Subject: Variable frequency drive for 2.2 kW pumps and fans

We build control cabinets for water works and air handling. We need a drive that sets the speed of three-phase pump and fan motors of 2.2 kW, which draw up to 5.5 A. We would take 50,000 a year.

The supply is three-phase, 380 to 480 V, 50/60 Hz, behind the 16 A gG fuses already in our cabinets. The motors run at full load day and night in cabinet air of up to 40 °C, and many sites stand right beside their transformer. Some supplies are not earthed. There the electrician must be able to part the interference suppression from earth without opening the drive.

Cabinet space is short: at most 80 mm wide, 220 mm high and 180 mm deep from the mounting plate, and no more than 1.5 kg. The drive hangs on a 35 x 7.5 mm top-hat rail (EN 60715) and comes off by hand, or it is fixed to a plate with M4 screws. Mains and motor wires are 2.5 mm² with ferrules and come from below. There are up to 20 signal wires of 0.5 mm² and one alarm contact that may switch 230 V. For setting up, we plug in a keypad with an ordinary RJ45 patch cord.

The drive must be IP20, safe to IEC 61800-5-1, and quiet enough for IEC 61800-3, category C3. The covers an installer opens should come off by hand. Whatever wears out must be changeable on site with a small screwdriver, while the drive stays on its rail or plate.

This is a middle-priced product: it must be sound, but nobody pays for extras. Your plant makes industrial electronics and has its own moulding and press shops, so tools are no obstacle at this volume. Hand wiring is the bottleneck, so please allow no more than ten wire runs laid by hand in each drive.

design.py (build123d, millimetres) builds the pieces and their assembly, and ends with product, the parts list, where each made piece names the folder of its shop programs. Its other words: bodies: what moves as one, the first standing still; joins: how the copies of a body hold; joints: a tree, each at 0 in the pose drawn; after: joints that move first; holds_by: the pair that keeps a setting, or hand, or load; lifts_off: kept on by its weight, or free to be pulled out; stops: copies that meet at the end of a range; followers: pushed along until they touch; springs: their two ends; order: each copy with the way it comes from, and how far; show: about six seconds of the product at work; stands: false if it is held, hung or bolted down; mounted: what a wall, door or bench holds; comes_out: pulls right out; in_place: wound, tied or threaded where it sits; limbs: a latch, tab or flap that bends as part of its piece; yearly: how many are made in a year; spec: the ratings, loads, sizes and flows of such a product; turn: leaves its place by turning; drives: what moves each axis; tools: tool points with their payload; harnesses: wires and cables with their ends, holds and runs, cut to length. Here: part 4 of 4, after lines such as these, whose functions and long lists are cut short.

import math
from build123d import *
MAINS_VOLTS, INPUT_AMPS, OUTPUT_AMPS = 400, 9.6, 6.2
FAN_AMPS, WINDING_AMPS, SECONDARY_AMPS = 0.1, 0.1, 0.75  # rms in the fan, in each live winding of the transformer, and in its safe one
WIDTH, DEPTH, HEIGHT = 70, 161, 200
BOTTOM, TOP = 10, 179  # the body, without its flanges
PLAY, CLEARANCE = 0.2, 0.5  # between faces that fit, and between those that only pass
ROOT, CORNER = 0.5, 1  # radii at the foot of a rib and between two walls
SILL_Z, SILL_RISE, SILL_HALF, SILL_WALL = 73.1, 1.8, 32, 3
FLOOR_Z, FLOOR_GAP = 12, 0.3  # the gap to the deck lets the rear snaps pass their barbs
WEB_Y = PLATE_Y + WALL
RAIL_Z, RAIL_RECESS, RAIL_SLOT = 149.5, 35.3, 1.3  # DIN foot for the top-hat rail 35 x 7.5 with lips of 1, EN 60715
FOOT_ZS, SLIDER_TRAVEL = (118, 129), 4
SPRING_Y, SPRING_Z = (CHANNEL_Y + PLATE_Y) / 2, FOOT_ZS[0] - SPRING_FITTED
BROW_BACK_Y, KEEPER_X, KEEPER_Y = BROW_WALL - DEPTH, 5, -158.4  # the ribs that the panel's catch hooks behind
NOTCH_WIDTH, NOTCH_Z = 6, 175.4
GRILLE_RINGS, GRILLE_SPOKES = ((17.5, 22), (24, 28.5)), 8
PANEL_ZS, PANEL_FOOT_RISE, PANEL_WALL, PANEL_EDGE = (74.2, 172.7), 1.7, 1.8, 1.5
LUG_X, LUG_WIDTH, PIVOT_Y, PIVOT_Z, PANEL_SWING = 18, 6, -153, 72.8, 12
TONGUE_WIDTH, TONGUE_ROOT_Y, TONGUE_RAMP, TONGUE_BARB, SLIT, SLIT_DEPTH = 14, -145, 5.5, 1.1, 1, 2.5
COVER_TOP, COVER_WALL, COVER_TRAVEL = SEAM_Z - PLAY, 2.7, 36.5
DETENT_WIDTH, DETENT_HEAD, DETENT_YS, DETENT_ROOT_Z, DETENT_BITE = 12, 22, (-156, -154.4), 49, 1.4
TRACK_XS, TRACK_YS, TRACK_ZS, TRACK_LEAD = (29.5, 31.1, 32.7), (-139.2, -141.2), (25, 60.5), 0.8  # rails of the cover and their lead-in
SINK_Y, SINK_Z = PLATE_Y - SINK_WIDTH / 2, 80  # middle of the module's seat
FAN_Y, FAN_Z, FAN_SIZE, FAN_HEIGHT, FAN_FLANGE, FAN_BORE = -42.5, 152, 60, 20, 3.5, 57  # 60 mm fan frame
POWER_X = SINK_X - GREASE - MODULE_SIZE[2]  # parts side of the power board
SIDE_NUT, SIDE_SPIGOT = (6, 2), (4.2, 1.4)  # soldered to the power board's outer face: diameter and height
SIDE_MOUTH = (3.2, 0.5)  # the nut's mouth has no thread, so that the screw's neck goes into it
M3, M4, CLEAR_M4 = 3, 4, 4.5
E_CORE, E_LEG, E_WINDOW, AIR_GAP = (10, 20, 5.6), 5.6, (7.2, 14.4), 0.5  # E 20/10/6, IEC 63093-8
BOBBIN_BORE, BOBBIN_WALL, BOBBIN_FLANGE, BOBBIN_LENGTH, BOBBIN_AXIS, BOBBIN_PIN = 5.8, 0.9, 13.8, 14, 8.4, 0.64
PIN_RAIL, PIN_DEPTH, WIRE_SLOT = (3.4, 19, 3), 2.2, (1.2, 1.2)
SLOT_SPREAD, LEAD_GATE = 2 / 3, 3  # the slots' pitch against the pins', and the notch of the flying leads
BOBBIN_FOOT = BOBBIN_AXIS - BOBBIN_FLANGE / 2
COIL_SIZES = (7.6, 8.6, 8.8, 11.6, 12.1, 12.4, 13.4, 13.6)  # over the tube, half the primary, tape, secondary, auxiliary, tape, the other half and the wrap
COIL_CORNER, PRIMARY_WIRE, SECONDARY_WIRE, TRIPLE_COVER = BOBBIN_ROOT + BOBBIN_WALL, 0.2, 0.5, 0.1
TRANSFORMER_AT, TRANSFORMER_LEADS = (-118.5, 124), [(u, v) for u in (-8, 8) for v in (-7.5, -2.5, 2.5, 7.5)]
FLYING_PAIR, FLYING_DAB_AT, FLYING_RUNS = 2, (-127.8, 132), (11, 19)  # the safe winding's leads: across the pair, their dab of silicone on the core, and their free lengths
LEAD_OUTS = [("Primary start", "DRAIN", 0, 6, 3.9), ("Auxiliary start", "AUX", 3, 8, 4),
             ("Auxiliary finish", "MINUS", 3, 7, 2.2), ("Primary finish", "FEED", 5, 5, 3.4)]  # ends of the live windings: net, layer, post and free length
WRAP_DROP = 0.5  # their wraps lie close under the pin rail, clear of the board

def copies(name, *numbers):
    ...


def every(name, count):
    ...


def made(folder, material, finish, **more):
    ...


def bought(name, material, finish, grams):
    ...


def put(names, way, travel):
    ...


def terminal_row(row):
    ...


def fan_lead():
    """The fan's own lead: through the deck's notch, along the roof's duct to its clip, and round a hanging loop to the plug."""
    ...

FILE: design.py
def flying_leads():
    """Ends of the safe winding: each keeps its triple insulation, in a PTFE sleeve, from the front flange's notch over the core to the board's safe corner."""
    (y, z), (first, second), axis_x = TRANSFORMER_AT, FLYING_RUNS, POWER_X + BOBBIN_AXIS
    notch = [axis_x + sum(COIL_SIZES[2:4]) / 4, y - BOBBIN_LENGTH / 2 + BOBBIN_WALL, z]
    return {"name": "Flying leads", "after": "@transformer",
            "ends": {"winding": {"on": "Secondary winding-1", "by": "lead", "at": notch, "out": FORE, "row": ABOVE, "pitch": LEAD_GATE / 2},
                     "pads": {"board": "Power board-1", "ref": "J9", "out": RIGHT}},
            # Neutral-cure silicone bonds to the core and closes round the pair
            "holds": {"dab": {"by": "glue", "on": "Transformer core-2", "at": [axis_x + (E_CORE[2] + FLYING_PAIR) / 2, *FLYING_DAB_AT], "along": ABOVE}},
            "runs": [["winding", first, "dab"], {"via": ["dab", second, "pads"], "cover": "twisted"}],
            "wires": [["SECONDARY", "winding.1", "pads.1", "0.2 mm2 PTFE yellow", SECONDARY_AMPS], ["GND", "winding.2", "pads.2", "0.2 mm2 PTFE black", SECONDARY_AMPS]]}


def lead_out(name, net, layer, post, length):
    """End of a live transformer winding: down its slot in the rear flange and under the rail to its post, where it is wrapped and dip-soldered."""
    (y, z), (u, v), cheek = TRANSFORMER_AT, TRANSFORMER_LEADS[post - 1], BOBBIN_LENGTH / 2 - BOBBIN_WALL
    flat, slot_z = COIL_SIZES[0] / 2 - COIL_CORNER, z + v * SLOT_SPREAD
    drop = flat + math.sqrt((sum(COIL_SIZES[layer:layer + 2]) / 4 - flat) ** 2 - max(0, abs(slot_z - z) - flat) ** 2)
    start = Vector(POWER_X + BOBBIN_AXIS - drop, y + cheek, slot_z)
    foot = Vector(POWER_X + BOBBIN_FOOT - WRAP_DROP, y + cheek + (WIRE_SLOT[0] - PRIMARY_WIRE) / 2, slot_z)
    wrap = Vector(foot.X, y + u + BOBBIN_PIN / 2, z + v - math.copysign(BOBBIN_PIN + PRIMARY_WIRE, v) / 2)
    return {"name": name, "after": COIL_LAYERS[layer],
            "ends": {"winding": {"on": COIL_LAYERS[layer], "by": "lead", "at": list(start), "out": [-3, 1, 0]},
                     "post": {"on": f"Bobbin pin-{post}", "by": "solder", "at": list(wrap), "out": list((foot - wrap).normalized())}},
            "runs": [{"via": ["winding", length, list(foot), "post"], "dressed": True}],
            "cables": [{"kind": "1x0.03 brown enamelled copper wire", "d": PRIMARY_WIRE, "from": "winding", "to": "post", "cores": [[net, "1", "1", "brown", WINDING_AMPS]]}]}


FORE, AFT, LEFT, RIGHT, ABOVE, BELOW = [0, -1, 0], [0, 1, 0], [-1, 0, 0], [1, 0, 0], [0, 0, 1], [0, 0, -1]
GREY, BLACK, FERRITE = "#dadad5 plastic", "black plastic", "#3a3a3c plastic"
# The fan comes with its lead: two AWG26 XLPE wires (300 V, 105 C) and a JST XHP-2 plug. They pass a live can, so a polyolefin sleeve (600 V, 125 C) doubles their insulation
FAN = "axial fan 60 x 60 x 20, brushless motor 24 V 2.4 W, 4500 rpm, 30 m3/h"

POWER_PARTS = [*every("Link capacitor", 2), "Precharge relay-1", "Precharge resistor-1", "Snubber capacitor-1", *every("X capacitor", 3),
               "Y capacitor-1", "Link Y capacitor-1", *every("Varistor", 4), *every("Link contact", 2), "Board header-1", "Power module-1"]
ROW_BOARDS = ["Terminal board-1", "Motor terminal board-1"]
COIL_LAYERS = ["Primary winding-1", "Inner tape-1", "Secondary winding-1", "Auxiliary winding-1", "Barrier tape-1", "Outer primary winding-1", "Outer tape-1"]
CONTROL_PARTS = ["Signal terminal-1", "Relay terminal-1", "Signal relay-1", "Keypad jack-1", "Power LED-1", "Fault LED-1"]
CATCH_ANGLE, DETENT_ANGLE = 6.6, 6.6

product = {
    "name": "Variable frequency drive 2.2 kW",
    "yearly": 50000,
    "pieces": {
        "Back plate": made("back_plate", "PBT-GF30 V0", GREY),
        "Rail slider": made("rail_slider", "PBT-GF30 V0", GREY),
        "Slider spring": made("slider_spring", "spring steel", "zinc steel"),
        "Housing": made("housing", "PC-ABS V0", GREY),
        "Top cover": made("top_cover", "PC-ABS V0", GREY),
        "Panel cover": made("panel_cover", "PC-ABS V0", GREY),
        "Light guide": made("light_guide", "PC", "#303432 plastic"),
        "Terminal cover": made("terminal_cover", "PC-ABS V0", GREY),
        "Front shield": made("front_shield", "PC-ABS V0", GREY),
        "Rating label": made("rating_label", "polyester film", "#e9e9f2 plastic"),
        "Warning label": made("warning_label", "polyester film", "#f0d020 plastic"),
        "Heat sink": made("heat_sink", "aluminium 6063-T6", "aluminium"),
        "Chassis": made("chassis", "PBT-GF30 V0", BLACK),
        "Earth plate": made("earth_plate", "galvanised steel DX51D", "zinc steel"),
        "Earth clamp": made("earth_clamp", "steel DC01", "zinc steel"),
        "Link contact": made("link_contact", "phosphor bronze", "tin", flexible=True),
        "Side screw": made("side_screw", "cold-heading steel C10C", "zinc steel"),
        "Insulating sheet": made("insulating_sheet", "PC V0", BLACK),
        "Power board": made("power_board", "FR4", "green plastic"),
        "Control board": made("control_board", "FR4", "green plastic"),
        "Terminal board": made("terminal_board", "FR4", "green plastic"),
        "Motor terminal board": made("motor_terminal_board", "FR4", "green plastic"),
        "Terminal block": made("terminal_block", "PA6-GF30 V0", BLACK),
        "Terminal contact": made("terminal_contact", "brass C260", "tin"),
        "Wire clamp": made("wire_clamp", "sintered steel", "zinc steel"),
        "Choke base": made("choke_base", "PBT-GF30 V0", BLACK),
        "Choke core": made("choke_core", "ceramic ferrite MnZn", FERRITE),
        "Choke winding": made("choke_winding", "copper winding", "copper"),
        "Transformer bobbin": made("transformer_bobbin", "PBT-GF30 V0", BLACK),
        "Transformer core": made("transformer_core", "ceramic ferrite MnZn", FERRITE),
        "Primary winding": made("primary_winding", "copper winding", "copper"),
        "Inner tape": made("inner_tape", "insulation winding", "yellow plastic"),
        "Auxiliary winding": made("auxiliary_winding", "copper winding", "copper"),
        "Outer primary winding": made("outer_primary_winding", "copper winding", "copper"),
        "Barrier tape": made("barrier_tape", "insulation winding", "yellow plastic"),
        "Secondary winding": made("secondary_winding", "copper winding", "copper"),
        "Outer tape": made("outer_tape", "insulation winding", "yellow plastic"),
        "Sink screw": {"bought": "ISO7045 M4x10"},
        "Module screw": {"bought": "ISO7045 M4x10"},
        "Bonding screw": {"bought": "ISO7045 M4x12"},
        "Terminal screw": {"bought": "ISO7045 M3x8"},
        "Earth screw": {"bought": "ISO7045 M4x10"},
        "Board screw": {"bought": "TAPPING 2.9x9.5"},
        "Sink washer": {"bought": "DIN137 M4"},
        "Earth nut": {"bought": "CLINCH M4"},
        "Earth post": {"bought": "STANDOFF M3x16"},
        "Post screw": {"bought": "ISO7380 M3x8"},
        "Post washer": bought("spring washer DIN 127 B3", "spring steel", "zinc steel", 0.1),
        "Side nut": {**bought("solder-in threaded spacer M3, 6 x 2, mouth counterbored 0.5, tinned steel", "steel", "tin", 0.4),
                     "threads": [{"male": False, "d": M3, "pitch": 0.5, "from": [0, 0, SIDE_NUT[1] - SIDE_MOUTH[1]], "to": [0, 0, -SIDE_SPIGOT[1]]}]},
        "Side washer": bought("captive split spring washer DIN 6905 for M3", "spring steel", "zinc steel", 0.1),
        "Spring washer": bought("spring washer DIN 127 B4", "spring steel", "zinc steel", 0.2),
        "Earth sleeve": bought("brass spacer 8 x 4.3 x 2, tinned", "brass", "tin", 0.6),
        "Bobbin pin": bought("tinned bronze post 0.64 square x 6.7, notched", "phosphor bronze", "tin", 0.02),
        "Fan frame": bought(FAN, "PBT-GF30 V0", BLACK, 40),
        "Fan rotor": bought(FAN, "PBT-GF30 V0", BLACK, 20),
        "Power module": bought("IGBT power module 1200 V 15 A: rectifier, inverter and thermistor on a copper base, 65 W lost", "PBT-GF30 V0", "#e6e2d6 plastic", 50),
        "Thermal grease": bought("thermal grease film 0.1 mm", "silicone", "white plastic", 0.4),
        # Up to 8.7 A rms on stiff mains, 4.1 behind a mains choke of 3 mH; the fan draws air round the cans, and a thermistor at the upper one derates the drive
        "Link capacitor": bought("snap-in electrolytic capacitor 470 uF 450 V 105 C 5000 h, 30 x 50, low ESR", "aluminium", "#1d2440 plastic", 52),
        "Capacitor bead": bought("neutral-cure silicone adhesive, one bead", "silicone", "white plastic", 0.3),
        "Saddle bead": bought("neutral-cure silicone adhesive, one dab", "silicone", "white plastic", 0.05),
        "Precharge relay": bought("PCB power relay 16 A, coil 15 V 0.4 W", "PBT-GF30 V0", BLACK, 14),
        # A switch-on at 528 V leaves 66 J in it, 79 J with the largest capacitance; it shuts itself off if the relay fails
        "Precharge resistor": bought("ceramic PTC inrush current limiter 120 ohm, 800 V DC, 2.1 J/K, 140 J a pulse from 60 C", "ceramic", "#9aa0a6 plastic", 5),
        "Snubber capacitor": bought("film capacitor 33 nF 1000 V", "PP", "#2456b0 plastic", 1.5),
        "X capacitor": bought("film capacitor X1 100 nF 330 V", "PP", "#9aa0a6 plastic", 2),
        "Y capacitor": bought("ceramic capacitor Y1 4.7 nF 500 V, disc 16 x 5, leads at 10", "ceramic", "#2f6fd0 plastic", 2.5),
        "Link Y capacitor": bought("film capacitor Y2 150 nF 300 V AC, 1000 V DC", "PP", "#9aa0a6 plastic", 5),
        "Varistor": bought("varistor disc 10 mm 320 V", "ceramic", "#2456b0 plastic", 2),
        "Board header": bought("right-angle pin header 2 x 5, 2.54 mm", "PBT-GF30 V0", BLACK, 0.9),
        "Board socket": bought("socket strip 2 x 5, 2.54 mm", "PBT-GF30 V0", BLACK, 0.9),
        "Signal terminal": bought("two-tier PCB screw terminal block 2 x 11, 3.5 mm", "PA6 V0", "#6fb56a plastic", 24),
        "Relay terminal": bought("PCB screw terminal block 3-pole, 5 mm", "PA6 V0", "#6fb56a plastic", 4),
        "Signal relay": bought("flat PCB relay, changeover 6 A, coil 24 V 0.2 W", "PBT-GF30 V0", "white plastic", 5),
        "Keypad jack": bought("upright RJ45 jack 8P8C", "PBT-GF30 V0", BLACK, 3),
        "Power LED": bought("green indicator LED, 3 mm, 2 V 0.02 W", "epoxy", "green plastic", 0.1),
        "Fault LED": bought("red indicator LED, 3 mm, 2 V 0.02 W", "epoxy", "red plastic", 0.1),
    },
    "bodies": {
        "frame": ["Back plate-1"],
        "rotor": ["Fan rotor-1"],
        "slider": ["Rail slider-1"],
        "panel": ["Panel cover-1", *every("Light guide", 2)],
        "cover": ["Terminal cover-1", "Warning label-1"],
    },
    "joins": [
        ["Housing-1", "Back plate-1", "snap"],
        ["Top cover-1", "Housing-1", "snap"],
        ["Top cover-1", "Back plate-1", "snap"],  # on ramps, so that the fan can be changed
        ["Front shield-1", "Housing-1", "snap"],
        ["Fan frame-1", "Top cover-1", "snap"],
        ["Rating label-1", "Housing-1", "glue"],
        ["Warning label-1", "Terminal cover-1", "glue"],
        *[[guide, "Panel cover-1", "weld"] for guide in every("Light guide", 2)],
        ["Insulating sheet-1", "Control board-1", "glue"],
        *[[nut, "Earth plate-1", "press"] for nut in [*every("Earth nut", 3), "Earth post-1"]],
        *[[f"Terminal contact-{k + 1}", ROW_BOARDS[k // 3], "solder"] for k in range(6)],
        *[["Choke winding-1", other, "glue"] for other in ("Choke core-1", "Choke base-1")],
        *[["Transformer bobbin-1", lead, "overmould"] for lead in every("Bobbin pin", 8)],
        *[[layer, under, "glue"] for layer, under in zip(COIL_LAYERS, ["Transformer bobbin-1", *COIL_LAYERS])],
        *[[f"Saddle bead-{n}", other, "glue"] for n in (1, 2) for other in (f"Link capacitor-{n}", "Chassis-1")],
        *[["Capacitor bead-1", can, "glue"] for can in every("Link capacitor", 2)],
        ["Transformer core-1", "Transformer core-2", "glue"],
        *[[core, "Transformer bobbin-1", "glue"] for core in every("Transformer core", 2)],
        *[[part, "Power board-1", "solder"] for part in [*POWER_PARTS, *every("Side nut", 2), "Choke winding-1", *every("Bobbin pin", 8), *ROW_BOARDS]],
        *[[part, "Control board-1", "solder"] for part in [*CONTROL_PARTS, "Board socket-1"]],
    ],
    "joints": [
        {"name": "fan", "type": "hinge", "on": "frame", "moves": "rotor", "at": [0, FAN_Y, FAN_Z + FAN_HEIGHT / 2], "axis": ABOVE},
        {"name": "rail release", "type": "slide", "on": "frame", "moves": "slider", "at": [0, SPRING_Y, RAIL_Z], "axis": BELOW, "range": [0, SLIDER_TRAVEL]},
        # The panel cover has no pin: it rocks on two lugs in the sill and then lifts out
        {"name": "panel cover", "type": "hinge", "on": "frame", "moves": "panel", "at": [0, PIVOT_Y, PIVOT_Z], "axis": RIGHT, "range": [0, PANEL_SWING],
         "after": {"panel catch": CATCH_ANGLE}, "lifts_off": True, "holds_by": ["Panel cover-1", "Top cover-1"]},
        {"name": "terminal cover", "type": "slide", "on": "frame", "moves": "cover", "at": [0, TRACK_YS[0], sum(TRACK_ZS) / 2], "axis": BELOW, "range": [0, COVER_TRAVEL],
         "comes_out": True, "holds_by": ["Terminal cover-1", "Housing-1"]},
    ],
    "limbs": [
        {"name": "panel catch", "of": "Panel cover-1", "at": [0, TONGUE_ROOT_Y, PANEL_ZS[1] - PANEL_WALL / 2], "axis": RIGHT, "range": [0, CATCH_ANGLE],
         "box": [[-(TONGUE_WIDTH + SLIT) / 2, KEEPER_Y - PLAY, PANEL_ZS[1] - SLIT_DEPTH - ROOT], [(TONGUE_WIDTH + SLIT) / 2, TONGUE_ROOT_Y, NOTCH_Z]]},
        {"name": "cover detent", "of": "Terminal cover-1", "at": [0, sum(DETENT_YS) / 2, DETENT_ROOT_Z + ROOT], "axis": LEFT, "range": [0, DETENT_ANGLE],
         "box": [[-DETENT_HEAD / 2 - CLEARANCE, DETENT_YS[0] - DETENT_BITE - CLEARANCE, DETENT_ROOT_Z + ROOT], [DETENT_HEAD / 2 + CLEARANCE, DETENT_YS[1] + CLEARANCE, SILL_Z]]},
    ],
    "followers": [{"joint": "cover detent", "between": ["Terminal cover-1", "Housing-1"], "toward": -1}],
    "stops": [
        {"joint": "rail release", "at": 0, "between": ["Rail slider-1", "Back plate-1"]},
        {"joint": "rail release", "at": SLIDER_TRAVEL, "between": ["Rail slider-1", "Back plate-1"]},
        {"joint": "panel cover", "at": 0, "between": ["Panel cover-1", "Housing-1"]},
        {"joint": "panel cover", "at": PANEL_SWING, "between": ["Panel cover-1", "Housing-1"]},
        {"joint": "terminal cover", "at": 0, "between": ["Terminal cover-1", "Housing-1"]},
    ],
    "springs": [{"copy": "Slider spring-1", "from": ["frame", [0, SPRING_Y, SPRING_Z]], "to": ["slider", [0, SPRING_Y, FOOT_ZS[0]]]}],
    "drives": [{"joint": "fan", "by": ["Fan frame-1", "Fan rotor-1"], "rated": 0.003, "peak": 0.006, "speed": 27000, "brake": False}],
    "tools": [],
    # Mains, 3 x 380 to 480 V, 9.6 A, from the installer's 16 A gG fuses (it has none of its own): upper terminal row, its board, varistors, X capacitors, choke, the module's bridge.
    # DC link, 565 V, 5 A: bridge, precharge resistor and relay, link capacitors, the module's inverter; all on the power board.
    # Motor, 3 x 0 to 480 V, 6.2 A: inverter, lower terminal board, lower terminal row. Shunts in its plus and in each lower leg trip it on a short or an earth fault.
    # The module's thermistor is read through its pins.
    # Flyback transformer, fed from the link by a fusible resistor: its live windings end on the bobbin's rear pins (T1.5 to 8), the safe one on the board by flying leads (J9).
    # Live auxiliary, 15 V, 0.1 A, at the link's minus: gate drivers, precharge relay and, by a 3.3 V regulator, the motor controller.
    # Safe auxiliary, 24 V, 0.5 A: the control board with its relay and terminals through the board header, and the fan (0.1 A) by its plugged lead (J11), switched in its minus.
    # The two boards talk through two optocouplers; a third blocks the gate drivers whenever it is dark.
    # Earth: two terminals on the earth plate, which is bonded to the heat sink, and by its standoff to the power board and the two side nuts.
    # The side screws lead on from these to the link contacts of the varistors and of the two Y capacitors.
    # The installer brings mains, motor and their earths (2.5 mm2), the signals (0.5 mm2, screened), the relay's wires (0.75 mm2) and a keypad's patch cord.
    "harnesses": [fan_lead(), flying_leads(), *[lead_out(*end) for end in LEAD_OUTS]],
    "order": [
        {"put": ["Heat sink-1"]},
        put("Chassis-1", FORE, 75),
        put("Sink washer-3", FORE, 65),
        put("Sink screw-3", FORE, 70),
        put("Earth sleeve-1", FORE, 65),
        {"group": "earth plate", "steps": [{"put": ["Earth plate-1"]}, put(every("Earth nut", 3), AFT, 6), put("Earth post-1", RIGHT, 30),
                                           put(every("Earth clamp", 2), FORE, 10), put(copies("Spring washer", 1, 2), FORE, 6),
                                           put(every("Earth screw", 2), FORE, 12)]},
        put("@earth plate", FORE, 65),
        put("Spring washer-3", FORE, 65),
        put("Bonding screw-1", FORE, 70),
        {"group": "choke", "steps": [{"put": ["Choke core-1"]}, {"put": ["Choke winding-1"], "in_place": "wound"}, put("Choke base-1", LEFT, 20)]},
        # The bobbin is moulded round its posts
        {"group": "transformer", "steps": [
            {"put": every("Bobbin pin", 8)}, put("Transformer bobbin-1", RIGHT, 6),
            *[{"put": [layer], "in_place": "wound"} for layer in COIL_LAYERS],
            put("Transformer core-1", AFT, 14), put("Transformer core-2", FORE, 14)]},
        {"group": "mains row", "steps": terminal_row(1)},
        {"group": "motor row", "steps": terminal_row(2)},
        {"group": "power board", "steps": [
            {"put": ["Power board-1"]}, put(every("Side nut", 2), LEFT, 6),  # a setting pin in each nut centres its link contact for soldering
            put(POWER_PARTS, RIGHT, 65), *[put(group, RIGHT, 65) for group in ("@choke", "@transformer", "@mains row", "@motor row")],
            put("Capacitor bead-1", RIGHT, 55)]},
        put("Thermal grease-1", LEFT, 20),
        put(every("Saddle bead", 2), FORE, 60),
        put("@power board", LEFT, 70),  # the module is soldered to it in a jig, and is screwed down through the board's two large holes
        put(copies("Spring washer", 4, 5), LEFT, 20),
        put(every("Module screw", 2), LEFT, 25),
        put(copies("Board screw", 1, 2), LEFT, 15),
        put("Post washer-1", LEFT, 10),
        put("Post screw-1", LEFT, 15),
        put(copies("Board screw", 3, 4), FORE, 60),
        {"group": "latch", "steps": [{"put": ["Rail slider-1"]}, put("Slider spring-1", BELOW, 5)]},
        {"group": "back", "steps": [{"put": ["Back plate-1"]}, put("@latch", FORE, 25)]},
        put("@back", AFT, 30),
        put(copies("Sink washer", 1, 2), AFT, 10),
        put(copies("Sink screw", 1, 2), AFT, 20),
        {"group": "control board", "steps": [{"put": ["Control board-1"]}, put(CONTROL_PARTS, FORE, 10), put(["Board socket-1", "Insulating sheet-1"], AFT, 10)]},
        put("@control board", FORE, 20),
        put(copies("Board screw", 5, 6, 7, 8), FORE, 30),
        put("Housing-1", FORE, 165),
        put("Front shield-1", FORE, 50),
        # The washers go on the blanks before the threads are rolled
        {"group": "side screws", "steps": [{"put": every("Side screw", 2)}, put(every("Side washer", 2), RIGHT, 18)]},
        put("@side screws", LEFT, 22),
        {"group": "top", "steps": [{"put": ["Top cover-1"]}, put(["Fan frame-1", "Fan rotor-1"], BELOW, 15)]},  # the fan's lead is pressed into hanger, duct and clip
        put("@top", ABOVE, 55),  # the fan is plugged in while the cover is held over the housing
        {"group": "panel", "steps": [{"put": ["Panel cover-1"]}, put(every("Light guide", 2), AFT, 25)]},
        {"put": ["@panel"], "turn": {"at": [0, PIVOT_Y, PIVOT_Z], "axis": RIGHT, "angle": PANEL_SWING}, "path": [[0, -1, 5], [0, -30, 0]]},
        {"put": ["Terminal cover-1"], "path": [[0, 0, -COVER_TRAVEL], [0, -30, 0]]},
        put("Rating label-1", LEFT, 5),
        put("Warning label-1", FORE, 5),
    ],
    "show": [
        {"light": True, "seconds": 0.5},
        {"move": {"fan": 1440}, "seconds": 1.5, "steady": True},
        {"move": {"panel catch": CATCH_ANGLE}, "seconds": 0.3},
        {"move": {"terminal cover": COVER_TRAVEL}, "seconds": 1},
        {"move": {"panel cover": PANEL_SWING}, "seconds": 0.8},
        {"move": {"rail release": SLIDER_TRAVEL}, "seconds": 0.5},
        {"move": {"rail release": 0}, "seconds": 0.3},
        {"move": {"terminal cover": 0, "panel cover": 0}, "seconds": 1},
        {"move": {"panel catch": 0}, "seconds": 0.2},
    ],
    "stands": False,
    "mounted": ["Back plate-1"],
    "spec": {
        "size": [WIDTH, DEPTH, HEIGHT],
        "grams": 1300,
        "mates": [["Back plate-1", "DIN foot", [0, WEB_Y, RAIL_Z], AFT]],
        "flows": [{"of": "air", "in": [0, SINK_Y, FLOOR_Z + 1], "out": [sum(GRILLE_RINGS[1]) / 2, FAN_Y - 4, TOP - 1], "bore": 3}],
        "swap": {"pull": FORE, "grip": "Housing-1", "release": "rail release", "live": False, "tools": True},
        # Amps and watts are the motor's, the losses an estimate; the 100 kA hold only behind the installer's fuses
        "volts": MAINS_VOLTS, "amps": OUTPUT_AMPS, "hz": 50, "watts": 2200, "ka": 100, "bil_kv": 4, "watts_lost": 85, "cooling": "AF", "ip": 20,
    },
}
